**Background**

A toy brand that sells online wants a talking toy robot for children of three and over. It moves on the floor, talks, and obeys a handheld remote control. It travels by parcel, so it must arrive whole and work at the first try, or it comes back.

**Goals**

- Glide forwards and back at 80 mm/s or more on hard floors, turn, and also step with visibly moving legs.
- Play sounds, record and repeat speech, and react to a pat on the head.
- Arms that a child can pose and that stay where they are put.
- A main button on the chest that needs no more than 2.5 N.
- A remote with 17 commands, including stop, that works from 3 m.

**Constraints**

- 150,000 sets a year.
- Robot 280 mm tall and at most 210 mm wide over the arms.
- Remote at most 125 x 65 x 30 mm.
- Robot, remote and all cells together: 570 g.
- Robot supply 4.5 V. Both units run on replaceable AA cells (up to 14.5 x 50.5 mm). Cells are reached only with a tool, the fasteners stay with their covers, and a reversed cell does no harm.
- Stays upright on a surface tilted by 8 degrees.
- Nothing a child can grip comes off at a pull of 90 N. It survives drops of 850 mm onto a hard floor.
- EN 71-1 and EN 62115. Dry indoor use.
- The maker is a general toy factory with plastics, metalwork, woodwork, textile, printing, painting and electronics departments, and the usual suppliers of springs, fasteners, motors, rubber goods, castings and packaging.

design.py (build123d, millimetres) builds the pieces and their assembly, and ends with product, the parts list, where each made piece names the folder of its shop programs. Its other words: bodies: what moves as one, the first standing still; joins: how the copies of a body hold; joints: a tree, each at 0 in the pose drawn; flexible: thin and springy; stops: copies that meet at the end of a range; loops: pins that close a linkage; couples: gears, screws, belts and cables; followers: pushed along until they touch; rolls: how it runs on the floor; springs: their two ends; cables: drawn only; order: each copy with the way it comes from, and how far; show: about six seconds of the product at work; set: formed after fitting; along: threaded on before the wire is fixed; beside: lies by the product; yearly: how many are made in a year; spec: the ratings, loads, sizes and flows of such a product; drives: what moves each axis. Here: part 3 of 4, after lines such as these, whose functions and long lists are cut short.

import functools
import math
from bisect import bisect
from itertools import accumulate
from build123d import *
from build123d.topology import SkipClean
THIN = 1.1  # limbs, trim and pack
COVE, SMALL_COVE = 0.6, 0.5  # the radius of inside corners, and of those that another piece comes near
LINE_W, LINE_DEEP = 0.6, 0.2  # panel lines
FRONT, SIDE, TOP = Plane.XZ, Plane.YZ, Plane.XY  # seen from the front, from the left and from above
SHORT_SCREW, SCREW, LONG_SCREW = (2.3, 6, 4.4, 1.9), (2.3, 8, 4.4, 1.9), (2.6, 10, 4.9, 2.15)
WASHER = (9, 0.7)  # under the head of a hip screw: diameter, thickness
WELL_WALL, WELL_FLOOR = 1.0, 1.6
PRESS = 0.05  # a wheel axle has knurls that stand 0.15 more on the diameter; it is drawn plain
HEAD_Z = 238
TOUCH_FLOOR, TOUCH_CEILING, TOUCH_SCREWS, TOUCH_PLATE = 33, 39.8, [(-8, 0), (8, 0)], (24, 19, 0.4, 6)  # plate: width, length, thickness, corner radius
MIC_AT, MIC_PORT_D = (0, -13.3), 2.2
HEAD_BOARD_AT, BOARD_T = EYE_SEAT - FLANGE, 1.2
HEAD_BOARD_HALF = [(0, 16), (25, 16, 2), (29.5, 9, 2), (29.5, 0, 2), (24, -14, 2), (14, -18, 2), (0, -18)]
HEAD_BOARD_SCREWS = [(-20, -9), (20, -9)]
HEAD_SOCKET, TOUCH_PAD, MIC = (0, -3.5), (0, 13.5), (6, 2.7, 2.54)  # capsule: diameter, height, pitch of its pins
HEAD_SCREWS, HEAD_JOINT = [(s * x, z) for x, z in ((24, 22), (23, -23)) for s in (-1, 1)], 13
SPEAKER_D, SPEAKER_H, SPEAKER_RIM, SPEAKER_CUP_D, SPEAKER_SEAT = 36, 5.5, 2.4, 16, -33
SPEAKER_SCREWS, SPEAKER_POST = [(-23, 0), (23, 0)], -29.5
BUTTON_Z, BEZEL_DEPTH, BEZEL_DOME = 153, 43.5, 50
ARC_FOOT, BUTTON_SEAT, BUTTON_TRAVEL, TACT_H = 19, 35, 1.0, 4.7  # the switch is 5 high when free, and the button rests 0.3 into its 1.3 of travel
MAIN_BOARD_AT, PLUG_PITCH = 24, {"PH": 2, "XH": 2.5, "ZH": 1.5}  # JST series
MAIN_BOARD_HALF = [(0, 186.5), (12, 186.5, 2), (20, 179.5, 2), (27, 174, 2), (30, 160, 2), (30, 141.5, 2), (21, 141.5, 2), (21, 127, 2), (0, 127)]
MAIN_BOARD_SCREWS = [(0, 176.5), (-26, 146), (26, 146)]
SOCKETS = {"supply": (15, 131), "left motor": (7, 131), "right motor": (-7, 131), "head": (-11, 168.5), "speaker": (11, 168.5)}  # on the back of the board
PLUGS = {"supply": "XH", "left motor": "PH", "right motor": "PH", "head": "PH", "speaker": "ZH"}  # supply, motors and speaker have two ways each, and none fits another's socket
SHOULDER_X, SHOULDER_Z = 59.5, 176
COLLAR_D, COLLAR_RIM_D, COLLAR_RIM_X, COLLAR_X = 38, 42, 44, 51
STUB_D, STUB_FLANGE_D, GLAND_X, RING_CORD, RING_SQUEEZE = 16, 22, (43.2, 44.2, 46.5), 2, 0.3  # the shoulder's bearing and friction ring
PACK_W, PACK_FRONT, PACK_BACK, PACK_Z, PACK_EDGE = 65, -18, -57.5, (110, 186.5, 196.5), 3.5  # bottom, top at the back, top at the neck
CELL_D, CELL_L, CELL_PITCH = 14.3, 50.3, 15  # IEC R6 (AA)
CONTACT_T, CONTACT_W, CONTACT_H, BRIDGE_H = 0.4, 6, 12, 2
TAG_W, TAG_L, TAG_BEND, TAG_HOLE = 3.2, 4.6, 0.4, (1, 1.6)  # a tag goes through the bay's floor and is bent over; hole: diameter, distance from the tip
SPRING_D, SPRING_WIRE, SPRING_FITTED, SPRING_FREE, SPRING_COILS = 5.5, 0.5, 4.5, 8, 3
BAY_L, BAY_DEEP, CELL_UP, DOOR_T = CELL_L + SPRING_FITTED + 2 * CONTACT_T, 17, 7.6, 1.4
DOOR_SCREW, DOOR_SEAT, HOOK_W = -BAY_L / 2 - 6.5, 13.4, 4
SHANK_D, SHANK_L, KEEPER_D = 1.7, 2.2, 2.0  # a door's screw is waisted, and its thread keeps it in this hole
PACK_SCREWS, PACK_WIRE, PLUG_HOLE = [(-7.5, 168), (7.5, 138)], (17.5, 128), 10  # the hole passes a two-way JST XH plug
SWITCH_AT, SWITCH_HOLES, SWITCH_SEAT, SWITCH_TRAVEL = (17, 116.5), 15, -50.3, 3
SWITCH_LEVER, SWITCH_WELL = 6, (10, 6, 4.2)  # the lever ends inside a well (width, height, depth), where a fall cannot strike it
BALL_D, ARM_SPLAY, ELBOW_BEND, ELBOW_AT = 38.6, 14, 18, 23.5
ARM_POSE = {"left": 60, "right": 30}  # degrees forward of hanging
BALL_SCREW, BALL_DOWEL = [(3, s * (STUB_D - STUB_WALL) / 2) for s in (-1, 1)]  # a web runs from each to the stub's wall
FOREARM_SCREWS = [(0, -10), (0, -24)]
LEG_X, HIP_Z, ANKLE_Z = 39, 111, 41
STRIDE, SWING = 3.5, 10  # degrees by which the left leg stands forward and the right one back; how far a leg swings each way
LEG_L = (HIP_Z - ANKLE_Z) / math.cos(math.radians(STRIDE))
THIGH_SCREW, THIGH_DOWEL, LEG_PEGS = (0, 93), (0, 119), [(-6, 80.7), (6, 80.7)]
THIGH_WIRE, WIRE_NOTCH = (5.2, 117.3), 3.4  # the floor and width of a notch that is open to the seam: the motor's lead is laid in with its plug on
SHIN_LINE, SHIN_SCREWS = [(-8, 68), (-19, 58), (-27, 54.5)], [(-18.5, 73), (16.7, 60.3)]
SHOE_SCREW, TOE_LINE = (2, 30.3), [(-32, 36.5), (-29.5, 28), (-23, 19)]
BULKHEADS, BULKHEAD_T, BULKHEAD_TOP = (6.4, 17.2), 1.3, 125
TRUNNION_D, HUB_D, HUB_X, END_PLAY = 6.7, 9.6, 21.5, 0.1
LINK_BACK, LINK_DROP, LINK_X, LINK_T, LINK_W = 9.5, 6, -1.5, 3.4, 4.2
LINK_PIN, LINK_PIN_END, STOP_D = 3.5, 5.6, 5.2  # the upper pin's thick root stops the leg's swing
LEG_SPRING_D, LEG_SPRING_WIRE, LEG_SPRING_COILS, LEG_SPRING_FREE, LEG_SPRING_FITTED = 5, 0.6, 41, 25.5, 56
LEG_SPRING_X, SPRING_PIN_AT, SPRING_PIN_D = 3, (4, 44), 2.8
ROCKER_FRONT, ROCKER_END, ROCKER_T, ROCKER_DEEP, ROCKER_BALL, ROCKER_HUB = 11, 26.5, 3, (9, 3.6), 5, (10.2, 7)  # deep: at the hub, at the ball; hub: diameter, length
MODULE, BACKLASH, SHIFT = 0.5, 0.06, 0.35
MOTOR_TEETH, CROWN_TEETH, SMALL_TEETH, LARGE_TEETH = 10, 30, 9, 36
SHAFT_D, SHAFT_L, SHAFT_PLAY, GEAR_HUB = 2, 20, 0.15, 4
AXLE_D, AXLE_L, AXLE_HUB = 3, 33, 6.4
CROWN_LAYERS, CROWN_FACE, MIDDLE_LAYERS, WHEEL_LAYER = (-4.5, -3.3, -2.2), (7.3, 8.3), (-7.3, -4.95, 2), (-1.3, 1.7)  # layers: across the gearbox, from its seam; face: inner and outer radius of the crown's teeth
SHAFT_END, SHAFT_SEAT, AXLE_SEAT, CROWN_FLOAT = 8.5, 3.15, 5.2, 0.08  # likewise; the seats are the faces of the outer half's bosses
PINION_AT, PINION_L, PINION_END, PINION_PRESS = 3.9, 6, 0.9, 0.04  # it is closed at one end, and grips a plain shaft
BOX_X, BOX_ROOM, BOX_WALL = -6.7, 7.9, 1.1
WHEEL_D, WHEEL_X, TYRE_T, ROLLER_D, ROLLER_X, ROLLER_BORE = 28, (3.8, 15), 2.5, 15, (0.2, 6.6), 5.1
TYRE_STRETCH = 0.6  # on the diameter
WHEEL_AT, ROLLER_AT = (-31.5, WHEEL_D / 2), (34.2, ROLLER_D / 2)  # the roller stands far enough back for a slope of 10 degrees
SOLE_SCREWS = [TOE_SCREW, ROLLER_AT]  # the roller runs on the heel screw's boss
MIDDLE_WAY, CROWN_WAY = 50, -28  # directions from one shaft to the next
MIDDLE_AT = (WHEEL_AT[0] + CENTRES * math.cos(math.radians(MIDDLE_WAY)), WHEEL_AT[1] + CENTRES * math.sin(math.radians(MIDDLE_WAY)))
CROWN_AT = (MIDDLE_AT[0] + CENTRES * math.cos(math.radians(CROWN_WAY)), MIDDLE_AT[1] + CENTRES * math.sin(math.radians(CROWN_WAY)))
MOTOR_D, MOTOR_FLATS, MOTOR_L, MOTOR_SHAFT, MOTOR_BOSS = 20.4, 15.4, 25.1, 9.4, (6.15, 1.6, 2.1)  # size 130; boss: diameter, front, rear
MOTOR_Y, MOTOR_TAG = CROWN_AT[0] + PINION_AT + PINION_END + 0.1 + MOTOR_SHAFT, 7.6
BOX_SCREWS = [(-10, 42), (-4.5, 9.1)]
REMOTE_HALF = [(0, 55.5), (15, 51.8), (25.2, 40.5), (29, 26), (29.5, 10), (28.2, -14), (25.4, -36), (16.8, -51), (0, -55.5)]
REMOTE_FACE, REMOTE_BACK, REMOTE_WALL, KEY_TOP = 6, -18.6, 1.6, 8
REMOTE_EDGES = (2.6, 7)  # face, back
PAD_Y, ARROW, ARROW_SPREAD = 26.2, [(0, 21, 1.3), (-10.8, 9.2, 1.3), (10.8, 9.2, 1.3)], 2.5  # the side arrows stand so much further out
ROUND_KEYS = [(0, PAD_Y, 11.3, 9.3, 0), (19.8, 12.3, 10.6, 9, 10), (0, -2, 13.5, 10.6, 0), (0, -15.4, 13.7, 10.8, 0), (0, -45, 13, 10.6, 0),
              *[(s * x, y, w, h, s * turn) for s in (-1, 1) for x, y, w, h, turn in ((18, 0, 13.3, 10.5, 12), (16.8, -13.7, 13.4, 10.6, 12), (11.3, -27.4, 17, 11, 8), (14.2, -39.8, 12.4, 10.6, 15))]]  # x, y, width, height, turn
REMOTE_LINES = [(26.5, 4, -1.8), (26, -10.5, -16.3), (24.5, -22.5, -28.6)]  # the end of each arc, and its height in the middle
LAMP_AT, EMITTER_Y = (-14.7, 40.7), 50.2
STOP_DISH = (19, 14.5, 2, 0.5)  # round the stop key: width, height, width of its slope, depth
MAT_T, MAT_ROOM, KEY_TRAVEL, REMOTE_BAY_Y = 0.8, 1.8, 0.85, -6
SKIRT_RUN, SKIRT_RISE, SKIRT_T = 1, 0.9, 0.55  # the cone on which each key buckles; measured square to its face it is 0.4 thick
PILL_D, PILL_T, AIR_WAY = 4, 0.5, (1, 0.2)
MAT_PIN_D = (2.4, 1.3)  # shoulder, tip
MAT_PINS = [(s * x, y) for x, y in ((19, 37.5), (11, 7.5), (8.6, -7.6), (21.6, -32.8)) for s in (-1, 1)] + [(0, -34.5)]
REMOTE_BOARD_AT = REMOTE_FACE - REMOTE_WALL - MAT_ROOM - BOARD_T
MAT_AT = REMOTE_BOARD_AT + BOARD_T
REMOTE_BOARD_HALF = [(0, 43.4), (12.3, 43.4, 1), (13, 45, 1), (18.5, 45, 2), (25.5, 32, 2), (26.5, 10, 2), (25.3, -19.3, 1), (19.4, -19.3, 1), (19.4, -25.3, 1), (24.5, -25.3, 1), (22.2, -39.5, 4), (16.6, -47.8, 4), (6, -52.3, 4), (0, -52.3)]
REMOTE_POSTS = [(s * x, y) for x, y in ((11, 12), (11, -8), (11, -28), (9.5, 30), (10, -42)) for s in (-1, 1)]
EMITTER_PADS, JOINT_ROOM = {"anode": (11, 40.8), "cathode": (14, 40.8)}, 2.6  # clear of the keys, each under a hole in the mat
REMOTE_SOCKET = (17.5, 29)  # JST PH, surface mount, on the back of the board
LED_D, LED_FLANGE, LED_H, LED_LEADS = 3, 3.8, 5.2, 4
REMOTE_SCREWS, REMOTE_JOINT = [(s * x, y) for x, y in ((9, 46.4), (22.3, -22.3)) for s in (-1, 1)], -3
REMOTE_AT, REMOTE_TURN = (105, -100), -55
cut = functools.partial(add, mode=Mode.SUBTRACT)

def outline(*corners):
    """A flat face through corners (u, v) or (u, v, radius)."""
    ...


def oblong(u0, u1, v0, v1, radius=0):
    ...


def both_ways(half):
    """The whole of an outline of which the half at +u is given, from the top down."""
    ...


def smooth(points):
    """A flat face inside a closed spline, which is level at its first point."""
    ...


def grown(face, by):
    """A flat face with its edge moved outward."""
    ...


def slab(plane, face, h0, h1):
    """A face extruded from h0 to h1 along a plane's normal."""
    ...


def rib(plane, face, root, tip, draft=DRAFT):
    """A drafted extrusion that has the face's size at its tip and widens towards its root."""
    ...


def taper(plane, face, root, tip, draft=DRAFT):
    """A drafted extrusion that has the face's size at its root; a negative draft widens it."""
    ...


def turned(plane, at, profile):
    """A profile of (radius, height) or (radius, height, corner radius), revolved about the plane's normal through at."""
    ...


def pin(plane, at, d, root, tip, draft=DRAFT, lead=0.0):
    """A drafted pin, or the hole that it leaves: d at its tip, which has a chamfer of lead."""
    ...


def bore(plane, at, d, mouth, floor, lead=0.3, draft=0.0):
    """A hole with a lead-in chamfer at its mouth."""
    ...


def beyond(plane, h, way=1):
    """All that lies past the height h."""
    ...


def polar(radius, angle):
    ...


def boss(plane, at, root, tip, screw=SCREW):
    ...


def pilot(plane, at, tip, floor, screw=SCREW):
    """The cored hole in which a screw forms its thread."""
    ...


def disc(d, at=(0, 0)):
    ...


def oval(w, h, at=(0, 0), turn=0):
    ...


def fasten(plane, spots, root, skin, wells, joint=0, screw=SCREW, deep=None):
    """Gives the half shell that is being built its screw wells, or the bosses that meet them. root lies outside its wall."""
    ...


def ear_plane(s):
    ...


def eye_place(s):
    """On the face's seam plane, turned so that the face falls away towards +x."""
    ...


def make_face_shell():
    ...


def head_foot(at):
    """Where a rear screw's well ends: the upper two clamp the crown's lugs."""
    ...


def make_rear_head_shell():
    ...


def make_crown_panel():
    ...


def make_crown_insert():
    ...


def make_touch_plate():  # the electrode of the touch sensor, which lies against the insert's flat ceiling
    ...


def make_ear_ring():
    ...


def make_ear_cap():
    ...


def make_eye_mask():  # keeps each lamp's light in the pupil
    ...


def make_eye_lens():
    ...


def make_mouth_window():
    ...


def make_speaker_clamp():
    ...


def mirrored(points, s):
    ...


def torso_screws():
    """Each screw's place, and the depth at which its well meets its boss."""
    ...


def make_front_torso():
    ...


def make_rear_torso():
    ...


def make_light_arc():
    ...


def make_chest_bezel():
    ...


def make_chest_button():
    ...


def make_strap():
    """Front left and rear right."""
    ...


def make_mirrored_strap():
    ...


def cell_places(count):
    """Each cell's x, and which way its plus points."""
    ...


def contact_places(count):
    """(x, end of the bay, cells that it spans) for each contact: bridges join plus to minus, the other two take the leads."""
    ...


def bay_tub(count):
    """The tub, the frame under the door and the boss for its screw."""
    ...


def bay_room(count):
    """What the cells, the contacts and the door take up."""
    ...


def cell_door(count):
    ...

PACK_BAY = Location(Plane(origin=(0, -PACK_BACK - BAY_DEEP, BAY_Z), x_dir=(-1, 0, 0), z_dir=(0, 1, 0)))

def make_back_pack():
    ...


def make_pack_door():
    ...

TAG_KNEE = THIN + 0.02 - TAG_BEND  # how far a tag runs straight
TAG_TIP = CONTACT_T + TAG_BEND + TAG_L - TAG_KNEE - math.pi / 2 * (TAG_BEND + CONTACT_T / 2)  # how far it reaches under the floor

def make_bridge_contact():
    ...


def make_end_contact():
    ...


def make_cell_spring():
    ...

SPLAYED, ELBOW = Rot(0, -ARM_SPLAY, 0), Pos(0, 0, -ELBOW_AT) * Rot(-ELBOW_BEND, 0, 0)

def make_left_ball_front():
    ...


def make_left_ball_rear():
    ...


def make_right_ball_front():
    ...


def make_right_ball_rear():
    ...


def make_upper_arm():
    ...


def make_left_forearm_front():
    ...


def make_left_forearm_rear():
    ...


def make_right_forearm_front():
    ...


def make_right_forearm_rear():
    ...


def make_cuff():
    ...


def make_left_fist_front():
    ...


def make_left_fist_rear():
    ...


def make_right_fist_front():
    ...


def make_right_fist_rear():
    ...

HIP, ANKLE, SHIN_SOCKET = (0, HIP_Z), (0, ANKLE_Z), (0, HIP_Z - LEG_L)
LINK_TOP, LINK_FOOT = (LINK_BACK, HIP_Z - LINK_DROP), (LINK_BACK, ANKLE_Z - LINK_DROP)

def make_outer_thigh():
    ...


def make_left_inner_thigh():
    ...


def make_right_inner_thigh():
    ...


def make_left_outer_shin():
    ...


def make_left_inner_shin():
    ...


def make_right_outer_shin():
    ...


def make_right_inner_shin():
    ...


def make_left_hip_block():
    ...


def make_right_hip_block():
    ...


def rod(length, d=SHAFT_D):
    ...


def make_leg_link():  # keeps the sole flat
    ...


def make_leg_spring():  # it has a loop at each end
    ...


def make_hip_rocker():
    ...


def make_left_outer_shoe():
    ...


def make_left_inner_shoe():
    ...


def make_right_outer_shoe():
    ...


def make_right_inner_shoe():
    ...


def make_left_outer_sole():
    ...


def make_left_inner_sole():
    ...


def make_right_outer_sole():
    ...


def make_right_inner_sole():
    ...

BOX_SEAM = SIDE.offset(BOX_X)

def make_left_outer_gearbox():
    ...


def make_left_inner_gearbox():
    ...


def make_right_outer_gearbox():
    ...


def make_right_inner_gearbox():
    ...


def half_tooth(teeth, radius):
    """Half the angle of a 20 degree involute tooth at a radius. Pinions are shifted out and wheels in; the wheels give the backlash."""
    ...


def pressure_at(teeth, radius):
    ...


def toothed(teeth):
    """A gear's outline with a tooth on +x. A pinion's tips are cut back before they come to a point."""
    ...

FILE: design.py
def make_motor_pinion():
    with BuildPart() as pinion:
        add(slab(TOP, toothed(MOTOR_TEETH), 0, PINION_L))
        cut(bore(TOP, (0, 0), SHAFT_D - PINION_PRESS, 0, PINION_L - PINION_END, 0.2))
    return pinion.part


def face_tooth(radius):
    """A face tooth's section at a radius: the rack that rolls on the motor's pinion there."""
    rolling = radius * MOTOR_TEETH / CROWN_TEETH
    half, lean = rolling * math.radians(180 / MOTOR_TEETH - half_tooth(MOTOR_TEETH, rolling)) - BACKLASH, math.tan(pressure_at(MOTOR_TEETH, rolling))
    foot, land = [(half - (z + rolling) * lean, z) for z in CROWN_LAYERS[1:]]
    return SIDE.offset(radius) * outline(*both_ways([land, foot])).outer_wire()


def make_crown_gear():
    (back, root, _), (inner, outer), start, end = CROWN_LAYERS, CROWN_FACE, CROWN_FLOAT - BOX_ROOM, SHAFT_SEAT - CROWN_FLOAT
    with BuildPart() as gear:
        add(turned(TOP, (0, 0), [(0, back), (outer + 0.05, back), (outer + 0.05, root), (GEAR_HUB / 2, root), (GEAR_HUB / 2 - 0.07, end), (0, end)]))
        add(slab(TOP, toothed(SMALL_TEETH), start, back))
        with PolarLocations(0, CROWN_TEETH):
            add(Solid.make_loft([face_tooth(radius) for radius in (inner, (inner + outer) / 2, outer)], ruled=True))
        cut(slab(TOP, disc(SHAFT_D + SHAFT_PLAY), start, end))
    return gear.part


def make_middle_gear():
    back, web, front = MIDDLE_LAYERS
    with BuildPart() as gear:
        add([slab(TOP, toothed(LARGE_TEETH), back, web), pin(TOP, (0, 0), GEAR_HUB + 1.3, web, WHEEL_LAYER[0] - 0.3), slab(TOP, toothed(SMALL_TEETH), WHEEL_LAYER[0] - 0.3, front)])
        add(slab(TOP, disc(GEAR_HUB - 0.4), front, SHAFT_SEAT - 0.15))
        cut(slab(TOP, disc(SHAFT_D + SHAFT_PLAY), -BOX_ROOM, BOX_ROOM))
    return gear.part


def make_wheel_gear():
    back, front = WHEEL_LAYER
    with BuildPart() as gear:
        add([slab(TOP, toothed(LARGE_TEETH), back, front), pin(TOP, (0, 0), AXLE_HUB, front, AXLE_SEAT - 0.15)])
        cut(bore(TOP, (0, 0), AXLE_D - PRESS, back, AXLE_SEAT))
    return gear.part


def make_wheel_axle():
    return rod(AXLE_L, AXLE_D)


def rim_profile():
    """The wheel's rim from the inside out, with the ridge that keeps the tyre on."""
    r, w = WHEEL_D / 2 - TYRE_T, WHEEL_X[1] - WHEEL_X[0]
    return [(r - 0.05, 0), (r, w / 2 - 1), (r + 0.8, w / 2 - 0.7), (r + 0.8, w / 2 + 0.7), (r, w / 2 + 1), (r - 0.05, w)]


def make_wheel():
    r, w, hub = WHEEL_D / 2 - TYRE_T - THIN, WHEEL_X[1] - WHEEL_X[0], AXLE_HUB / 2
    with BuildPart() as wheel:
        add(turned(TOP, (0, 0), [(0, 0), (hub - 0.1, 0), (hub, w / 2 - 0.8, COVE), (r - 0.1, w / 2 - 0.8, COVE), (r, 0), *rim_profile(), (r, w), (r - 0.1, w / 2 + 0.8, COVE), (hub, w / 2 + 0.8, COVE), (hub - 0.1, w), (0, w)]))
        cut(bore(TOP, (0, 0), AXLE_D - PRESS, 0, w + 1))
    return wheel.part


def make_tyre():
    w = WHEEL_X[1] - WHEEL_X[0]
    with BuildPart() as tyre:
        add(turned(TOP, (0, 0), [*[(r - TYRE_STRETCH / 2, h) for r, h in rim_profile()], (WHEEL_D / 2 - 0.06, w, 0.8), (WHEEL_D / 2, w / 2), (WHEEL_D / 2 - 0.06, 0, 0.8)]))
    return tyre.part


def make_roller():
    r, w, hub = ROLLER_D / 2, ROLLER_X[1] - ROLLER_X[0], ROLLER_BORE / 2 + 1.3
    with BuildPart() as roller:
        add(turned(TOP, (0, 0), [(0, 0), (hub - 0.1, 0), (hub, w / 2 - 0.8), (r - 1.8, w / 2 - 0.8), (r - 1.7, 0), (r - 0.06, 0, 0.5), (r, w / 2), (r - 0.06, w, 0.5), (r - 1.7, w), (r - 1.8, w / 2 + 0.8), (hub, w / 2 + 0.8), (hub - 0.1, w), (0, w)]))
        cut(bore(TOP, (0, 0), ROLLER_BORE - 0.05, w, -1, draft=0.55))
    return roller.part


# ---------------------------------------------------------------- remote

REMOTE_BAY = Location(Plane(origin=(0, REMOTE_BAY_Y, REMOTE_BACK + BAY_DEEP), x_dir=(-1, 0, 0), z_dir=(0, 0, -1)))

def remote_face(grow=0.0):
    return grown(smooth(both_ways(REMOTE_HALF)), grow)


def remote_body(side, wall=0.0):
    """The face's half (1) or the back's (-1)."""
    end, edge = (REMOTE_FACE, REMOTE_BACK)[side < 0] - side * wall, REMOTE_EDGES[side < 0]
    with BuildPart() as half:
        add(taper(TOP, remote_face(-wall), -side * bool(wall), end, 1), clean=False)
        fillet(half.faces().sort_by(Axis.Z)[-(side > 0)].edges(), edge - wall)
    return half.part


def key_faces(grow=0.0):
    arrows = [Pos(0, PAD_Y) * Rot(0, 0, 90 * k) * Pos(0, ARROW_SPREAD * (k % 2)) * grown(outline(*ARROW), grow) for k in range(4)]
    return arrows + [oval(w + 2 * grow, h + 2 * grow, (x, y), turn) for x, y, w, h, turn in ROUND_KEYS]


def emitter_cradle(side, skin):
    """Gives a half of the remote the seat of its infrared lamp."""
    add(rib(TOP, oblong(-3.2, 3.2, EMITTER_Y - 1.1, EMITTER_Y + 2), 20 * side, 0, 0.55) & skin)
    cut([slab(FRONT, disc(d), -y0, -y1) for d, y0, y1 in ((LED_D + 0.1, EMITTER_Y - 3, 58), (LED_FLANGE + 0.2, EMITTER_Y - 0.05, EMITTER_Y + 1.05))])


def make_remote_front():
    skin = remote_body(1, REMOTE_WALL / 2)
    with BuildPart() as front:
        add(remote_body(1), clean=False)
        cut(remote_body(1, REMOTE_WALL))
        for x, y, middle in REMOTE_LINES:
            with BuildSketch(TOP.offset(REMOTE_FACE)):
                SlotArc(Edge.make_three_point_arc((-x, y), (0, middle), (x, y)), LINE_W * 0.7)
            extrude(amount=-LINE_DEEP, mode=Mode.SUBTRACT)
        w, h, slope, deep = STOP_DISH
        cut(Solid.make_loft([TOP.offset(REMOTE_FACE - down) * oval(w - 2 * inset, h - 2 * inset, (0, PAD_Y)).outer_wire() for inset, down in ((0, 0), (slope, deep))], ruled=True))
        for d, tip in zip(MAT_PIN_D, (MAT_AT + MAT_T, MAT_AT)):  # each pin's shoulder holds the mat down, and its tip goes through it to the board
            add([pin(TOP, at, d, REMOTE_FACE - 1, tip) for at in MAT_PINS])
        cut([slab(TOP, face, REMOTE_FACE - REMOTE_WALL - 0.5, REMOTE_FACE + 1) for face in [*key_faces(0.2), disc(LED_D + 0.2, LAMP_AT)]])
        emitter_cradle(1, skin & beyond(TOP, 0))
        add([boss(TOP, at, REMOTE_FACE - 1, REMOTE_JOINT) for at in REMOTE_SCREWS])
        cut([pilot(TOP, at, REMOTE_JOINT, REMOTE_FACE - REMOTE_WALL) for at in REMOTE_SCREWS])
    return front.part


def make_remote_back():
    skin = remote_body(-1, REMOTE_WALL / 2)
    with BuildPart() as back:
        add(remote_body(-1), clean=False)
        cut(remote_body(-1, REMOTE_WALL))
        add(REMOTE_BAY * bay_tub(2))
        for x, y in REMOTE_POSTS:  # these carry the board
            on_bay = abs(y - REMOTE_BAY_Y) < BAY_L / 2
            add(pin(TOP, (x, y), 2.4, REMOTE_BACK + (BAY_DEEP + 1 if on_bay else 1), REMOTE_BOARD_AT))
        cut(REMOTE_BAY * bay_room(2))
        emitter_cradle(-1, skin & beyond(TOP, 0, -1))
        add([rib(TOP, oblong(x, 1.4 * x, y - 2.4, y + 2.4), REMOTE_BACK - 1, REMOTE_JOINT - 0.2) & skin for x, y in REMOTE_SCREWS[2:]])  # webs from the lower wells to the wall
        fasten(TOP, REMOTE_SCREWS, REMOTE_BACK - 1, skin, True, REMOTE_JOINT)
    return back.part


def make_remote_door():
    return cell_door(2)


def key_centres():
    return [tuple(face.center())[:2] for face in key_faces()]


def skirts(foot):
    """A cone from round each key, at the height foot, up to the key's outline."""
    return [Solid.make_loft([TOP.offset(foot) * wide.outer_wire(), TOP.offset(foot + SKIRT_RISE) * face.outer_wire()], ruled=True) for wide, face in zip(key_faces(SKIRT_RUN), key_faces())]


def make_key_mat():
    top = MAT_AT + MAT_T
    with BuildPart() as mat:
        add(slab(TOP, remote_face(-REMOTE_WALL - 0.45) & oblong(-40, 40, -60, EMITTER_Y - 1.6), MAT_AT, top))
        add(skirts(top))
        with BuildPart() as keys:
            with BuildSketch(TOP.offset(top + SKIRT_RISE)):
                add(key_faces())
            extrude(amount=KEY_TOP - top - SKIRT_RISE)
            fillet(keys.edges().group_by(Axis.Z)[-1], 0.8)
        cut([*skirts(top - SKIRT_T), *[slab(TOP, face, MAT_AT - 1, top - SKIRT_T) for face in key_faces(SKIRT_RUN)]])
        cut([slab(TOP, disc(PILL_D, at), MAT_AT, MAT_AT + KEY_TRAVEL + PILL_T) for at in key_centres()])
        cut([slab(TOP, oblong(x, math.copysign(40, x + 0.1), y - AIR_WAY[0] / 2, y + AIR_WAY[0] / 2), MAT_AT - 1, MAT_AT + AIR_WAY[1]) for x, y in key_centres()])  # let the air out from under each key
        cut([slab(TOP, disc(d, at), 0, 9) for d, spots in ((5.2, REMOTE_SCREWS), (LED_D + 0.4, [LAMP_AT]), (JOINT_ROOM, EMITTER_PADS.values()), (MAT_PIN_D[1] + 0.1, MAT_PINS)) for at in spots])
    return mat.part


# ---------------------------------------------------------------- boards


def board(half, holes):
    with BuildPart() as plate:
        with BuildSketch():
            add(outline(*both_ways(half)))
            for at, d in holes:
                with Locations(at):
                    Circle(d / 2, mode=Mode.SUBTRACT)
        extrude(amount=BOARD_T)
    return plate.part


def make_main_board():
    return board(MAIN_BOARD_HALF, [(at, SCREW[0] + 0.3) for at in MAIN_BOARD_SCREWS])


def mic_pins():
    return [(MIC_AT[0] + s * MIC[2] / 2, MIC_AT[1]) for s in (-1, 1)]


def make_head_board():
    return board(HEAD_BOARD_HALF, [(at, SCREW[0] + 0.3) for at in HEAD_BOARD_SCREWS] + [(at, 0.8) for at in mic_pins()])


def make_remote_board():
    return board(REMOTE_BOARD_HALF, [(LAMP_AT, LED_D + 0.2)])


# ---------------------------------------------------------------- bought parts


def screw_of(screw):
    d, length, head, high = screw
    with BuildPart() as part:
        add(turned(TOP, (0, 0), [(0, -length), (0.25, -length), (d / 2, 0.8 * d - length), (d / 2, 0), (head / 2, 0), (head / 2, 0.58 * high), (head / 3, high), (0, high)]))
        cut([slab(TOP, Rot(0, 0, turn) * oblong(-d / 2, d / 2, -0.25, 0.25), high - 1.1, high) for turn in (0, 90)])
    return part.part


def make_short_screw():
    return screw_of(SHORT_SCREW)


def make_screw():
    return screw_of(SCREW)


def make_long_screw():
    return screw_of(LONG_SCREW)


def make_hip_screw():
    d, length, head, high = LONG_SCREW
    with BuildPart() as part:
        add([screw_of((d, length, head, high + WASHER[1])), slab(TOP, disc(WASHER[0]), 0, WASHER[1])])
    return part.part


def make_door_screw():
    with BuildPart() as part:
        add(screw_of(SCREW))
        cut(slab(TOP, disc(SCREW[0] + 1) - disc(SHANK_D), -SHANK_L, 0))
    return part.part


def make_gear_shaft():
    return rod(SHAFT_L)


def o_ring(bore_d, cord):
    with BuildPart() as ring:
        Torus((bore_d + cord) / 2, cord / 2)
    return ring.part


def make_friction_ring():
    return o_ring(STUB_D, RING_CORD)


def make_key_pill():
    with BuildPart() as pill:
        with BuildSketch():
            Circle(PILL_D / 2)
        extrude(amount=PILL_T)
    return pill.part


def make_cell():
    r, shoulder = CELL_D / 2, CELL_L - 1.2
    with BuildPart() as cell:
        add(turned(TOP, (0, 0), [(0, 0), (r - 0.4, 0), (r, 0.5), (r, shoulder - 0.5), (r - 0.4, shoulder), (2.55, shoulder), (2.55, CELL_L), (0, CELL_L)]))
    return cell.part


def make_motor():
    d, front, rear = MOTOR_BOSS
    with BuildPart() as motor:
        with BuildSketch():
            Circle(MOTOR_D / 2)
            Rectangle(MOTOR_D + 1, MOTOR_FLATS, mode=Mode.INTERSECT)
        extrude(amount=-MOTOR_L)
        fillet(motor.edges().group_by(Axis.Z)[-1], 0.6)
        add(slab(TOP, disc(d), -MOTOR_L - rear, front))
        add([slab(TOP, oblong(s * MOTOR_TAG - 0.15, s * MOTOR_TAG + 0.15, -1, 1), -MOTOR_L - 3, -MOTOR_L) for s in (-1, 1)])
        cut(slab(TOP, disc(SHAFT_D + 0.05), -MOTOR_L, front))
        cut([slab(TOP, disc(1.6, (s * 6.2, 0)), -2, 0) for s in (-1, 1)])
    return motor.part


def make_motor_shaft():
    with BuildPart() as shaft:
        add(pin(TOP, (0, 0), SHAFT_D, 0.1 - MOTOR_L, MOTOR_SHAFT, 0, 0.2))
    return shaft.part


def make_speaker_basket():
    r, cone = SPEAKER_D / 2, SPEAKER_D / 2 - SPEAKER_RIM - 0.8
    with BuildPart() as basket:
        add(turned(TOP, (0, 0), [(0, -3), (14.5, -3), (cone, -0.7), (r - SPEAKER_RIM, -0.7), (r - SPEAKER_RIM, 0), (r, 0), (r, -1.2), (cone + 0.5, -1.2), (14.9, -3.5), (SPEAKER_CUP_D / 2, -3.5), (SPEAKER_CUP_D / 2, -SPEAKER_H, 0.5), (0, -SPEAKER_H)]))
        cut([slab(TOP, disc(3, polar(11.25, 60 * k)), -4, -2) for k in range(6)])
        add([slab(TOP, oblong(s * 0.5, s * 3, -13.5, -9), -4.3, -3.4) for s in (-1, 1)])  # solder pads
    return basket.part


def make_speaker_cone():
    rim, coil = SPEAKER_D / 2 - SPEAKER_RIM - 0.02, 5.8
    line = [(0, -0.95), (coil / 2, -1.3), (coil, -2.4), (rim - 3.3, -0.7), (rim, -0.7)]
    with BuildPart() as cone:
        add(turned(TOP, (0, 0), [*line, *[(r, z + 0.25) for r, z in reversed(line)]]))
    return cone.part


def make_microphone():
    d, high, pitch = MIC
    with BuildPart() as capsule:
        add(turned(TOP, (0, 0), [(0, 0), (d / 2, 0), (d / 2, high, 0.25), (2.2, high), (2.2, high + 0.2), (0, high + 0.2)]))
        add([slab(TOP, disc(0.4, (s * pitch / 2, 0)), -2, 0) for s in (-1, 1)])
    return capsule.part


def make_push_switch():
    leg = [(2.7, 1), (2.7, 1.3), (3.7, 1.3), (3.7, 0.3), (4.5, 0.3), (4.5, 0), (3.4, 0), (3.4, 1)]
    with BuildPart() as switch:
        add(slab(TOP, oblong(-3, 3, -3, 3), 0, 3.5))
        cut(slab(TOP, disc(3.7), 1, 4))
        add([slab(FRONT, outline(*mirrored(leg, s)), y - 0.35, y + 0.35) for s in (-1, 1) for y in (-2.25, 2.25)])
    return switch.part


def make_push_switch_plunger():
    with BuildPart() as plunger:
        add(pin(TOP, (0, 0), 3.5, 1 + BUTTON_TRAVEL, TACT_H, 0, 0.15))
    return plunger.part


def make_power_switch():
    """A slide switch with ears; its lever points up from z = 0."""
    slot = 1.5 + SWITCH_TRAVEL / 2
    with BuildPart() as switch:
        add([slab(TOP, oblong(-9.75, 9.75, -2.8, 2.8, 1), -0.4, 0), slab(TOP, oblong(-5.25, 5.25, -2.8, 2.8), -5, 0)])
        add([slab(TOP, oblong(x - 0.25, x + 0.25, -0.75, 0.75), -8, -5) for x in (-SWITCH_TRAVEL, 0, SWITCH_TRAVEL)])
        cut([slab(TOP, disc(SCREW[0] + 0.2, (s * SWITCH_HOLES / 2, 0)), -1, 1) for s in (-1, 1)])
        cut([slab(TOP, oblong(-slot, slot, -1.6, 1.6), -1, 1), slab(TOP, oblong(-slot - 1.5, slot + 1.5, -2.2, 2.2), -3, -0.4)])
    return switch.part


def make_power_switch_lever():
    with BuildPart() as lever:
        add([slab(TOP, oblong(-1.5, 1.5, -1.5, 1.5), -1, SWITCH_LEVER), slab(TOP, oblong(-2.9, 2.9, -2.1, 2.1), -2.95, -0.45)])
    return lever.part


def led(leads):
    with BuildPart() as lamp:
        add(turned(TOP, (0, 0), [(0, 0), (LED_FLANGE / 2, 0), (LED_FLANGE / 2, 1), (LED_D / 2, 1), (LED_D / 2, LED_H, 1.4), (0, LED_H)]))
        add([slab(FRONT, outline(*mirrored(leads, s)), -0.25, 0.25) for s in (-1, 1)])
    return lamp.part


def make_emitter():
    return led([(1, 0.5), (1.5, 0.5), (1.5, -LED_LEADS), (1, -LED_LEADS)])


def make_remote_lamp():
    """It stands through the board, and its leads are bent back onto their pads."""
    return led([(1, 0.5), (1.5, 0.5), (1.5, -0.6), (2.6, -0.6), (2.6, 1), (4.2, 1), (4.2, 0.5), (3.1, 0.5), (3.1, -1.1), (1, -1.1)])


# ---------------------------------------------------------------- where things lie. s is 1 on the left and -1 on the right.

SIDES = {1: "left", -1: "right"}


def at_height(plane, at, h, way=1):
    """A place on a plane's normal, with z along it or, for way -1, against it."""
    return Location(plane) * Pos(*at, h) * Rot(0, 90 - 90 * way, 0)


def handed(s, place):
    """The same place on either side, for a piece that is its own mirror image about its xz plane."""
    frame, image = Plane(place), lambda v: Vector(s * v.X, v.Y, v.Z)
    return Location(Plane(image(frame.origin), image(frame.x_dir), image(frame.z_dir)))


def in_well(plane, at, foot):
    """A screw that goes in from the plane's back."""
    return at_height(plane, at, foot - WELL_FLOOR, -1)


HEAD = Pos(0, 0, HEAD_Z)
SHOULDER = {s: Pos(s * SHOULDER_X, 0, SHOULDER_Z) * Rot(-ARM_POSE[name], 0, 0) for s, name in SIDES.items()}
UPPER_ARM = {s: SHOULDER[s] * Rot(0, -s * ARM_SPLAY, 0) for s in SIDES}
FOREARM = {s: UPPER_ARM[s] * ELBOW for s in SIDES}
LEG = {s: Pos(s * LEG_X, 0, HIP_Z) * Rot(-s * STRIDE, 0, 0) * Pos(0, 0, -HIP_Z) for s in SIDES}
FOOT = {s: Pos(s * LEG_X, -s * LEG_L * math.sin(math.radians(STRIDE)), 0) for s in SIDES}
LINK = {s: FOOT[s] * Pos(s * LINK_X, *LINK_FOOT) * Rot(-s * STRIDE, 0, 0) * Location(SIDE) for s in SIDES}
ROCKER_AT, ROCKER_RATIO = (0, -ROCKER_FRONT, HIP_Z), ROCKER_FRONT / ROCKER_END
ROCKER = Pos(ROCKER_AT) * Rot(0, -STRIDE * ROCKER_RATIO, 0) * Location(FRONT)
MOTOR = Location(Plane((BOX_X, MOTOR_Y, CROWN_AT[1]), x_dir=(0, 0, 1), z_dir=(0, -1, 0)))
PINION = MOTOR * Pos(0, 0, MOTOR_Y - CROWN_AT[0] - PINION_AT - PINION_L) * Rot(0, 0, 90 + 180 / MOTOR_TEETH)
CROWN_TURN = 180  # its pinion then meshes, and one of its face teeth points at the motor
SWITCH = at_height(FRONT, SWITCH_AT, SWITCH_SEAT, -1)
REMOTE = Pos(*REMOTE_AT, REMOTE_HALF[0][1]) * Rot(90, 0, 0) * Rot(0, REMOTE_TURN, 0)
BAYS = [(PACK_BAY, 3), (REMOTE * REMOTE_BAY, 2)]


def in_foot(s, at, x, turn=0, way=1):
    return FOOT[s] * handed(s, at_height(SIDE, at, x, way) * Rot(0, 0, turn))


def leg_spring_at(s):
    """The lower end of a leg spring's coil, which lies midway between its two pins."""
    low, high = (FOOT[s] * Pos(s * LEG_SPRING_X, *SPRING_PIN_AT)).position, Vector(s * (LEG_X + LEG_SPRING_X), *LINK_TOP)
    up = (high - low).normalized()
    return Location(Plane((low + high - up * (LEG_SPRING_FITTED - (LINK_PIN - SPRING_PIN_D) / 2)) / 2, x_dir=(1, 0, 0), z_dir=up))


def contacts(span):
    return [bay * Location(Plane((x, end * BAY_L / 2, 0), x_dir=(end, 0, 0), z_dir=(0, -end, 0))) for bay, count in BAYS for x, end, cells in contact_places(count) if cells == span]


def along_cells(start):
    """A place on each cell's axis, so far from the contact at its minus end."""
    return [bay * Location(Plane((x, way * (CONTACT_T + start - BAY_L / 2), CELL_UP), x_dir=(1, 0, 0), z_dir=(0, way, 0))) for bay, count in BAYS for x, way in cell_places(count)]


if __name__ == "__main__":
    short_screw, screw, long_screw, door_screw = make_short_screw(), make_screw(), make_long_screw(), make_door_screw()
    ear_ring, ear_cap, eye_mask, eye_lens = make_ear_ring(), make_ear_cap(), make_eye_mask(), make_eye_lens()
    strap, mirrored_strap, upper_arm, cuff, friction_ring = make_strap(), make_mirrored_strap(), make_upper_arm(), make_cuff(), make_friction_ring()
    outer_thigh, hip_screw, leg_link, leg_spring = make_outer_thigh(), make_hip_screw(), make_leg_link(), make_leg_spring()
    roller, wheel, tyre, key_pill = make_roller(), make_wheel(), make_tyre(), make_key_pill()
    motor, motor_shaft, motor_pinion, gear_shaft, wheel_axle = make_motor(), make_motor_shaft(), make_motor_pinion(), make_gear_shaft(), make_wheel_axle()
    crown_gear, middle_gear, wheel_gear = make_crown_gear(), make_middle_gear(), make_wheel_gear()
    bridge_contact, end_contact, cell_spring, cell = make_bridge_contact(), make_end_contact(), make_cell_spring(), make_cell()
    assembly = Compound(children=[
        Location() * make_rear_torso(),  # Rear torso-1
        Location() * make_front_torso(),  # Front torso-1
        Location() * make_light_arc(),  # Light arc-1
        Location() * make_chest_bezel(),  # Chest bezel-1
        Location() * make_chest_button(),  # Chest button-1
        at_height(FRONT, (0, 0), MAIN_BOARD_AT - BOARD_T) * make_main_board(),  # Main board-1
        at_height(FRONT, (0, BUTTON_Z), MAIN_BOARD_AT) * make_push_switch(),  # Push switch-1
        at_height(FRONT, (0, BUTTON_Z), MAIN_BOARD_AT) * make_push_switch_plunger(),  # Push switch plunger-1
        *[at_height(FRONT, at, MAIN_BOARD_AT - BOARD_T, -1) * short_screw for at in MAIN_BOARD_SCREWS],  # Main board screw
        *[in_well(FRONT, at, joint) * long_screw for at, joint in torso_screws()],  # Torso screw
        *[Rot(0, 0, turn) * strap for turn in (0, 180)],  # Strap
        *[Rot(0, 0, turn) * mirrored_strap for turn in (0, 180)],  # Mirrored strap
        Location() * make_back_pack(),  # Back pack-1
        *[at_height(FRONT, at, PACK_BACK + BAY_DEEP, -1) * screw for at in PACK_SCREWS],  # Pack screw
        PACK_BAY * make_pack_door(),  # Pack door-1
        SWITCH * make_power_switch(),  # Power switch-1
        SWITCH * Pos(SWITCH_TRAVEL / 2, 0, 0) * make_power_switch_lever(),  # Power switch lever-1
        *[SWITCH * at_height(TOP, (s * SWITCH_HOLES / 2, 0), -0.4, -1) * short_screw for s in SIDES],  # Switch screw
        *[place * bridge_contact for place in contacts(2)],  # Bridge contact
        *[place * end_contact for place in contacts(1)],  # End contact
        *[place * cell_spring for place in along_cells(0)],  # Cell spring
        *[place * cell for place in along_cells(SPRING_FITTED)],  # Cell
        *[bay * Pos(0, DOOR_SCREW, DOOR_SEAT + WELL_FLOOR) * door_screw for bay, _ in BAYS],  # Door screw
        HEAD * make_face_shell(),  # Face shell-1
        HEAD * make_rear_head_shell(),  # Rear head shell-1
        *[HEAD * in_well(FRONT, at, head_foot(at)) * long_screw for at in HEAD_SCREWS],  # Head screw
        HEAD * make_crown_panel(),  # Crown panel-1
        HEAD * make_crown_insert(),  # Crown insert-1
        HEAD * Pos(0, 0, TOUCH_CEILING - TOUCH_PLATE[2]) * make_touch_plate(),  # Touch plate-1
        *[HEAD * at_height(TOP, at, TOUCH_FLOOR - THIN, -1) * short_screw for at in TOUCH_SCREWS],  # Crown screw
        *[HEAD * Location(ear_plane(s)) * ear_ring for s in SIDES],  # Ear ring
        *[HEAD * Location(ear_plane(s)) * ear_cap for s in SIDES],  # Ear cap
        *[HEAD * eye_place(s) * eye_mask for s in SIDES],  # Eye mask
        *[HEAD * eye_place(s) * eye_lens for s in SIDES],  # Eye lens
        HEAD * make_mouth_window(),  # Mouth window-1
        HEAD * at_height(FRONT, (0, 0), HEAD_BOARD_AT - BOARD_T) * make_head_board(),  # Head board-1
        HEAD * at_height(FRONT, MIC_AT, HEAD_BOARD_AT) * make_microphone(),  # Microphone-1
        *[HEAD * at_height(FRONT, at, HEAD_BOARD_AT - BOARD_T, -1) * screw for at in HEAD_BOARD_SCREWS],  # Head board screw
        HEAD * at_height(FRONT, (0, 0), SPEAKER_SEAT, -1) * make_speaker_basket(),  # Speaker basket-1
        HEAD * at_height(FRONT, (0, 0), SPEAKER_SEAT, -1) * make_speaker_cone(),  # Speaker cone-1
        HEAD * make_speaker_clamp(),  # Speaker clamp-1
        *[HEAD * at_height(FRONT, at, SPEAKER_POST + THIN) * short_screw for at in SPEAKER_SCREWS],  # Speaker screw
        SHOULDER[1] * make_left_ball_front(),  # Left ball front-1
        SHOULDER[1] * make_left_ball_rear(),  # Left ball rear-1
        SHOULDER[-1] * make_right_ball_front(),  # Right ball front-1
        SHOULDER[-1] * make_right_ball_rear(),  # Right ball rear-1
        *[SHOULDER[s] * handed(s, in_well(FRONT, BALL_SCREW, 0)) * screw for s in SIDES],  # Ball screw
        *[at_height(SIDE, (0, SHOULDER_Z), s * (GLAND_X[1] + GLAND_X[2]) / 2) * friction_ring for s in SIDES],  # Friction ring
        *[UPPER_ARM[s] * upper_arm for s in SIDES],  # Upper arm
        FOREARM[1] * make_left_forearm_front(),  # Left forearm front-1
        FOREARM[1] * make_left_forearm_rear(),  # Left forearm rear-1
        FOREARM[-1] * make_right_forearm_front(),  # Right forearm front-1
        FOREARM[-1] * make_right_forearm_rear(),  # Right forearm rear-1
        *[FOREARM[s] * handed(s, in_well(FRONT, at, 0)) * screw for s in SIDES for at in FOREARM_SCREWS],  # Forearm screw
        *[FOREARM[s] * handed(s, Location()) * cuff for s in SIDES],  # Cuff
        FOREARM[1] * make_left_fist_front(),  # Left fist front-1
        FOREARM[1] * make_left_fist_rear(),  # Left fist rear-1
        FOREARM[-1] * make_right_fist_front(),  # Right fist front-1
        FOREARM[-1] * make_right_fist_rear(),  # Right fist rear-1
        ROCKER * make_hip_rocker(),  # Hip rocker-1
        Location() * make_left_hip_block(),  # Left hip block-1
        Location() * make_right_hip_block(),  # Right hip block-1
        *[at_height(SIDE, HIP, s * (LEG_X + END_PLAY), s) * hip_screw for s in SIDES],  # Hip screw
        *[LINK[s] * leg_link for s in SIDES],  # Leg link
        *[leg_spring_at(s) * leg_spring for s in SIDES],  # Leg spring
        LEG[1] * make_left_inner_thigh(),  # Left inner thigh-1
        LEG[-1] * make_right_inner_thigh(),  # Right inner thigh-1
        *[LEG[s] * handed(s, Location()) * outer_thigh for s in SIDES],  # Outer thigh
        *[LEG[s] * handed(s, in_well(SIDE, THIGH_SCREW, 0)) * screw for s in SIDES],  # Thigh screw
        LEG[1] * make_left_outer_shin(),  # Left outer shin-1
        LEG[1] * make_left_inner_shin(),  # Left inner shin-1
        LEG[-1] * make_right_outer_shin(),  # Right outer shin-1
        LEG[-1] * make_right_inner_shin(),  # Right inner shin-1
        *[LEG[s] * handed(s, in_well(SIDE, at, 0)) * screw for s in SIDES for at in SHIN_SCREWS],  # Shin screw
        FOOT[1] * make_left_outer_shoe(),  # Left outer shoe-1
        FOOT[1] * make_left_inner_shoe(),  # Left inner shoe-1
        FOOT[-1] * make_right_outer_shoe(),  # Right outer shoe-1
        FOOT[-1] * make_right_inner_shoe(),  # Right inner shoe-1
        *[FOOT[s] * handed(s, in_well(BOX_SEAM, SHOE_SCREW, -BOX_ROOM - BOX_WALL)) * screw for s in SIDES],  # Shoe screw
        FOOT[1] * make_left_outer_sole(),  # Left outer sole-1
        FOOT[1] * make_left_inner_sole(),  # Left inner sole-1
        FOOT[-1] * make_right_outer_sole(),  # Right outer sole-1
        FOOT[-1] * make_right_inner_sole(),  # Right inner sole-1
        *[FOOT[s] * handed(s, in_well(SIDE, at, 0)) * screw for s in SIDES for at in SOLE_SCREWS],  # Sole screw
        *[in_foot(s, ROLLER_AT, ROLLER_X[0]) * roller for s in SIDES],  # Roller
        FOOT[1] * make_left_outer_gearbox(),  # Left outer gearbox-1
        FOOT[1] * make_left_inner_gearbox(),  # Left inner gearbox-1
        FOOT[-1] * make_right_outer_gearbox(),  # Right outer gearbox-1
        FOOT[-1] * make_right_inner_gearbox(),  # Right inner gearbox-1
        *[FOOT[s] * handed(s, in_well(BOX_SEAM, at, 0)) * screw for s in SIDES for at in BOX_SCREWS],  # Gearbox screw
        *[FOOT[s] * handed(s, MOTOR) * motor for s in SIDES],  # Motor
        *[FOOT[s] * handed(s, MOTOR) * motor_shaft for s in SIDES],  # Motor shaft
        *[FOOT[s] * handed(s, PINION) * motor_pinion for s in SIDES],  # Motor pinion
        *[in_foot(s, at, BOX_X + SHAFT_END - SHAFT_L) * gear_shaft for s in SIDES for at in (CROWN_AT, MIDDLE_AT)],  # Gear shaft
        *[in_foot(s, CROWN_AT, BOX_X, CROWN_TURN) * crown_gear for s in SIDES],  # Crown gear
        *[in_foot(s, MIDDLE_AT, BOX_X, MIDDLE_WAY) * middle_gear for s in SIDES],  # Middle gear
        *[in_foot(s, WHEEL_AT, BOX_X, MIDDLE_WAY) * wheel_gear for s in SIDES],  # Wheel gear
        *[in_foot(s, WHEEL_AT, WHEEL_X[1] - AXLE_L) * wheel_axle for s in SIDES],  # Wheel axle
        *[in_foot(s, WHEEL_AT, WHEEL_X[0]) * wheel for s in SIDES],  # Wheel
        *[in_foot(s, WHEEL_AT, WHEEL_X[0]) * tyre for s in SIDES],  # Tyre
        REMOTE * make_remote_front(),  # Remote front-1
        REMOTE * make_remote_back(),  # Remote back-1
        REMOTE * make_key_mat(),  # Key mat-1
        *[REMOTE * Pos(*at, MAT_AT + KEY_TRAVEL) * key_pill for at in key_centres()],  # Key pill
        REMOTE * Pos(0, 0, REMOTE_BOARD_AT) * make_remote_board(),  # Remote board-1
        REMOTE * Pos(*LAMP_AT, REMOTE_BOARD_AT - 1) * make_remote_lamp(),  # Remote lamp-1
        REMOTE * at_height(FRONT, (0, 0), -EMITTER_Y, -1) * make_emitter(),  # Emitter-1

        *[REMOTE * in_well(TOP, at, REMOTE_JOINT) * screw for at in REMOTE_SCREWS],  # Remote screw
        REMOTE * REMOTE_BAY * make_remote_door(),  # Remote door-1
    ])


# ---------------------------------------------------------------- the product

WHITE, BLUE, LIME, BLACK, GREY = "#f2f0f2 plastic", "#2b8fc2 plastic", "#bfdc2c plastic", "#1c1a19 plastic", "#6c7075 plastic"
X, Y, Z = Vector(1, 0, 0), Vector(0, 1, 0), Vector(0, 0, 1)


def made(material, finish, *names):
    return {name: {"folder": name.lower().replace(" ", "_"), "material": material, "finish": finish} for name in names}


def pair(*names):
    return [f"{side.title()} {name}" for side in SIDES.values() for name in names]


def copies(name, count, first=1):
    return [f"{name}-{k}" for k in range(first, first + count)]


def own(s, *names, each=1):
    """One side's copies: of a handed piece if its name is in lower case, else of a shared one."""
    return [copy for name in names for copy in ([f"{SIDES[s].title()} {name}-1"] if name.islower() else copies(name, each, 1 + each * (s < 0)))]


def point(place, *at):
    return [round(v, 3) for v in (place * Pos(*at)).position]


def way(place, direction):
    return [round(v, 5) for v in (place * Pos(direction)).position - place.position]


def put(names, direction=None, travel=30, place=Location()):
    names = [names] if isinstance(names, str) else names
    return {"put": names, **({"from": way(place, direction), "travel": travel} if direction else {})}


def group(name, *steps):
    return {"group": name, "steps": list(steps)}


def hinge(name, on, moves, at, axis=X, **more):
    return {"name": name, "type": "hinge", "on": on, "moves": moves, "at": at, "axis": list(axis), **more}


def cable(d, colour, *stations):
    """Stations are (body, point); the cable passes each on its way from the last to the next."""
    spots = [Vector(*at) for _, at in stations]
    ways = [((spots[min(k + 1, len(spots) - 1)] - spots[k]).normalized() if k < len(spots) - 1 else Vector()) + ((spots[k] - spots[k - 1]).normalized() if k else Vector()) for k in range(len(spots))]
    return {"d": d, "finish": f"{colour} plastic", "through": [[name, [round(v, 2) for v in at], [round(v, 3) for v in w.normalized()]] for (name, _), at, w in zip(stations, spots, ways)]}


def run(name, place, *spots):
    return [(name, point(place, *at)) for at in spots]


def side_bodies(s):
    n = SIDES[s]
    return {f"{n} arm": own(s, "ball front", "ball rear", "Ball screw", "Upper arm", "forearm front", "forearm rear", "Cuff", "fist front", "fist rear") + own(s, "Forearm screw", each=2),
            f"{n} leg": own(s, "inner thigh", "Outer thigh", "Thigh screw", "outer shin", "inner shin") + own(s, "Shin screw", each=2),
            f"{n} link": own(s, "Leg link"),
            f"{n} foot": own(s, "outer gearbox", "inner gearbox", "outer shoe", "inner shoe", "Shoe screw", "outer sole", "inner sole", "Motor") + own(s, "Sole screw", "Gearbox screw", "Gear shaft", each=2),
            f"{n} wheel": own(s, "Wheel axle", "Wheel gear", "Wheel", "Tyre"),
            f"{n} middle gear": own(s, "Middle gear"),
            f"{n} crown gear": own(s, "Crown gear"),
            f"{n} rotor": own(s, "Motor shaft", "Motor pinion"),
            f"{n} roller": own(s, "Roller")}


def side_joints(s):
    n, swing = SIDES[s], [s * STRIDE - SWING, s * STRIDE + SWING]
    in_the_foot = lambda name, x, at, axis=X: hinge(f"{n} {name}", f"{n} foot", f"{n} {name}", point(FOOT[s], s * x, *at), axis)
    return [hinge(f"{n} shoulder", "torso", f"{n} arm", [s * COLLAR_X, 0, SHOULDER_Z], -X, holds_by=own(s, "Friction ring", "ball front")),
            hinge(f"{n} hip", "torso", f"{n} leg", [s * (HUB_X + LEG_X) / 2, *HIP], range=swing),
            hinge(f"{n} ankle", f"{n} leg", f"{n} foot", point(FOOT[s], 0, *ANKLE), range=[-end for end in swing[::-1]]),
            hinge(f"{n} link", "torso", f"{n} link", [s * (LEG_X + LINK_X), *LINK_TOP], range=swing),
            in_the_foot("wheel", BOX_X, WHEEL_AT), in_the_foot("middle gear", BOX_X, MIDDLE_AT), in_the_foot("crown gear", BOX_X, CROWN_AT),
            in_the_foot("rotor", BOX_X, (MOTOR_Y, CROWN_AT[1]), Y), in_the_foot("roller", sum(ROLLER_X) / 2, ROLLER_AT)]


def side_couples(s):
    n, spur = SIDES[s], -LARGE_TEETH / SMALL_TEETH
    return [{"follows": f"{n} middle gear", "drive": f"{n} wheel", "ratio": spur, "between": own(s, "Middle gear", "Wheel gear")},
            {"follows": f"{n} crown gear", "drive": f"{n} middle gear", "ratio": spur, "between": own(s, "Crown gear", "Middle gear")},
            {"follows": f"{n} rotor", "drive": f"{n} crown gear", "ratio": s * CROWN_TEETH / MOTOR_TEETH, "between": own(s, "Motor pinion", "Crown gear")}]


def limb_order(s):
    """One arm and one leg, each built aside."""
    n, inward, one = SIDES[s], -s * X, lambda *names: own(s, *names)
    return [group(f"{n} hand", put(one("fist front")), put(one("fist rear"), Y, 20, FOREARM[s]), put(one("Cuff"), Z, 45, FOREARM[s])),
            group(f"{n} forearm", put(one("forearm front")), put(f"@{n} hand", Y, 35, FOREARM[s]), put(one("Upper arm"), Y, 30, FOREARM[s]), put(one("forearm rear"), Y, 30, FOREARM[s]),
                  put(own(s, "Forearm screw", each=2), Y, 25, FOREARM[s])),
            group(f"{n} arm", put(f"@{n} forearm"), put(one("ball front"), -Y, 30, SHOULDER[s]), put(one("ball rear"), Y, 30, SHOULDER[s]), put(one("Ball screw"), Y, 30, SHOULDER[s]), put(one("Friction ring"), inward, 10)),
            group(f"{n} motor", put(one("Motor", "Motor shaft")), put(one("Motor pinion"), -Y, 12)),
            group(f"{n} axle", put(one("Wheel axle")), put(one("Wheel gear"), inward, 25)),
            group(f"{n} wheel", put(one("Wheel")), put(one("Tyre"), -inward, 15)),
            group(f"{n} gearbox", put(one("inner gearbox")), put(own(s, "Gear shaft", each=2), -inward, 25), put(one("Middle gear"), -inward, 25), put(one("Crown gear"), -inward, 25), put(f"@{n} axle", -inward, 25),
                  put(f"@{n} motor", -inward, 25), put(one("Leg link"), -inward, 15), put(one("Leg spring"), -inward, 15), put(one("outer gearbox"), -inward, 35), put(own(s, "Gearbox screw", each=2), inward, 20), put(f"@{n} wheel", -inward, 20)),
            group(f"{n} foot", put(one("outer sole")), put(one("outer shoe"), inward, 35), put(one("Roller"), inward, 20), put(f"@{n} gearbox", inward, 45), put(one("inner shoe"), inward, 30), put(one("Shoe screw"), inward, 20),
                  put(one("inner sole"), inward, 35), put(own(s, "Sole screw", each=2), inward, 30)),
            group(f"{n} hip", put(one("hip block")), put(one("inner thigh"), -inward, 35), put(one("Hip screw"), -inward, 20)),
            # The leg is built in its inner halves, so that the link's eye and the spring's loop go onto their pin in plain view
            group(f"{n} leg", put(one("inner shin")), put(f"@{n} hip", -inward, 60), put(f"@{n} foot", -inward, 60), put(one("Outer thigh"), -inward, 25), put(one("Thigh screw"), inward, 25),
                  put(one("outer shin"), -inward, 30), put(own(s, "Shin screw", each=2), inward, 30))]


def spring_plates():
    """(contact, spring) for each cell's minus end."""
    plates = [(f"{name}-{k + 1}", place.position) for name, span in (("Bridge contact", 2), ("End contact", 1)) for k, place in enumerate(contacts(span))]
    return [(min(plates, key=lambda plate: (plate[1] - place.position).length)[0], f"Cell spring-{k + 1}") for k, place in enumerate(along_cells(0))]


def contact_steps(k):
    """Slides the contacts of one bay into their slots."""
    sprung, (bay, count) = dict(spring_plates()), BAYS[k]
    return [put("@" * (name in sprung) + name, Z, 20, bay) for name in copies("Bridge contact", count - 1, 1 + 2 * k) + copies("End contact", 2, 1 + 2 * k)]


def cell_steps(k, door):
    bay, count = BAYS[k]
    swing = {"at": point(bay, 0, BAY_L / 2 + 1.4, BAY_DEEP), "axis": way(bay, -X), "angle": 7}
    return [put(copies("Cell", count, 1 + 3 * k), Z, 25, bay), {"put": [door], "turn": swing, "path": [way(bay, Vector(0, -2.4, 0.3)), way(bay, 20 * Z)]}, put(f"Door screw-{k + 1}", Z, 15, bay)]


def socket(name, pin=0):
    """The foot of a socket on the main board and the top of its plug; pin counts from the middle."""
    (x, z), back, aside = SOCKETS[name], BOARD_T - MAIN_BOARD_AT, pin * PLUG_PITCH[PLUGS[name]]
    return run("torso", Location(), (x + aside, back, z), (x + aside, back + 9, z))


def motor_lead(s, pole):
    n, gap, (y, z) = SIDES[s], 0.6 * pole, THIGH_WIRE
    x, tag = s * (BOX_X + 1.8 + gap), MOTOR_Y + MOTOR_L + 3
    loop = [(s * (u + gap), v, w) for u, v, w in ((6, -7, 132), (4, 0, 142), (4, 8, 168), (4, 16, 174), (5, 24, 166), (9, 22, 140))]
    return cable(1, "red" if pole > 0 else "black", *socket(f"{n} motor", s * pole / 2),
                 *run("torso", Location(), *loop, (s * 14, 12 + gap, 130), (s * 20, y + gap, BULKHEAD_TOP + 3), (s * 26, y + gap, 123.5)),
                 *run(f"{n} leg", LEG[s], (s * -9.5, y + gap, z + 2.6), (s * -6.2, y + gap, z + 0.6), (x, 6.4, 112.5), (x, 5.6, 107.4), (x, 4, 102), (x, 5.2, 93), (x, 2, 80), (x, -2, 62)),
                 *run(f"{n} foot", FOOT[s], (x, -1, 48), (x, 0, 38), (x, 5, 31.6), (x, 10, 31.2), (x, 15, 31.8), (x, 24, 31), (x, tag + 1, 28.5), (s * (BOX_X + 1.2 * (pole < 0)), tag + 1.5 - pole, CROWN_AT[1] + 2 + 8 * (pole > 0)),
                      (s * BOX_X, tag, CROWN_AT[1] + pole * MOTOR_TAG)))


def neck_loop(s, x):
    """From a socket on one side of the main board, down and up again to the neck; x shifts a wire in its bundle."""
    return run("torso", Location(), *[(s * u + x, v, w) for u, v, w in ((12, -7, 165), (14, -4, 146), (15, 4, 139), (15, 11, 147), (13, 5, 178), (6, 0, 192), (4, 0, 205))])


def head_lead(pin, colour):
    """One of six wires; pin counts from the middle of the plug."""
    x, z = HEAD_SOCKET[0] + PLUG_PITCH[PLUGS["head"]] * pin, HEAD_SOCKET[1]
    return cable(0.9, colour, *socket("head", pin), *neck_loop(-1, 1.2 * pin), *run("torso", HEAD, (1.2 * pin - 1, -6, -16), (x, HEAD_BACK + 9, z), (x, HEAD_BACK, z)))


def supply_loop(pin):
    """From the hole in the rear torso to the main board."""
    loop = [(u + 0.8 * pin, v, w) for u, v, w in ((18, 26, 129), (21, 22, 145), (25, 18, 170), (25, 6, 177), (24, -6, 166), (19, -6, 141), (15.5, -8, 132))]
    return [*run("torso", Location(), *loop), *socket("supply", pin / 2)[::-1]]


def tag_of(k, end):
    """The solder tag of a bay's minus (0) or plus (1) contact."""
    return ("torso", point(contacts(1)[2 * k + end], 0, -TAG_KNEE - TAG_BEND - CONTACT_T, TAG_TIP - TAG_HOLE[1] / 2))


def remote_lead(end, colour):
    """Between the bay and the board, and round to the plug at the nose."""
    (x, y), pin = REMOTE_SOCKET, 1 - 2 * end
    way_round = [(3.5 * pin, -25, 0.6), (3.6 + 0.6 * pin, -12, 0.5), (3.6 + 0.6 * pin, 19, 0.5), (3.6 + 0.6 * pin, 23, 0.4), (4 + 0.6 * pin, 26, -2.5), (3 + 0.6 * pin, 33, -9), (8 + 0.6 * pin, 39 - 0.6 * pin, -12.5), (x - 2, y + 4 + pin, -13.5)]
    return cable(0.8, colour, tag_of(1, end), *run("torso", REMOTE, *way_round, (x, y + pin, REMOTE_BOARD_AT - 9), (x, y + pin, REMOTE_BOARD_AT)))


def emitter_lead(name, s, colour):
    x, y = EMITTER_PADS[name]
    return cable(0.6, colour, *run("torso", REMOTE, (1.25 * s, EMITTER_Y - LED_LEADS, 0), (1.5 + 1.5 * s, y + 2 + 0.5 * s, -0.6), (x - 3, y + 0.7 * s, -1.8), (x, y, -0.5), (x, y, REMOTE_BOARD_AT)))


def stride(step):
    """One foot stands while the other is driven, and the torso goes half as far as that one."""
    lean = SWING - 0.5
    ahead = LEG_L * (math.sin(math.radians(STRIDE)) + (2 * step - 1) * math.sin(math.radians(lean)))
    return {"roll": round(ahead, 1), "left hip": STRIDE - lean * (-1) ** step}


SWITCH_TAGS = [point(SWITCH, x, 0, -8) for x in (0, SWITCH_TRAVEL)]
HEAD_BACK = BOARD_T - HEAD_BOARD_AT

product = {
    "name": "Talking remote-control toy robot",
    "yearly": 150000,
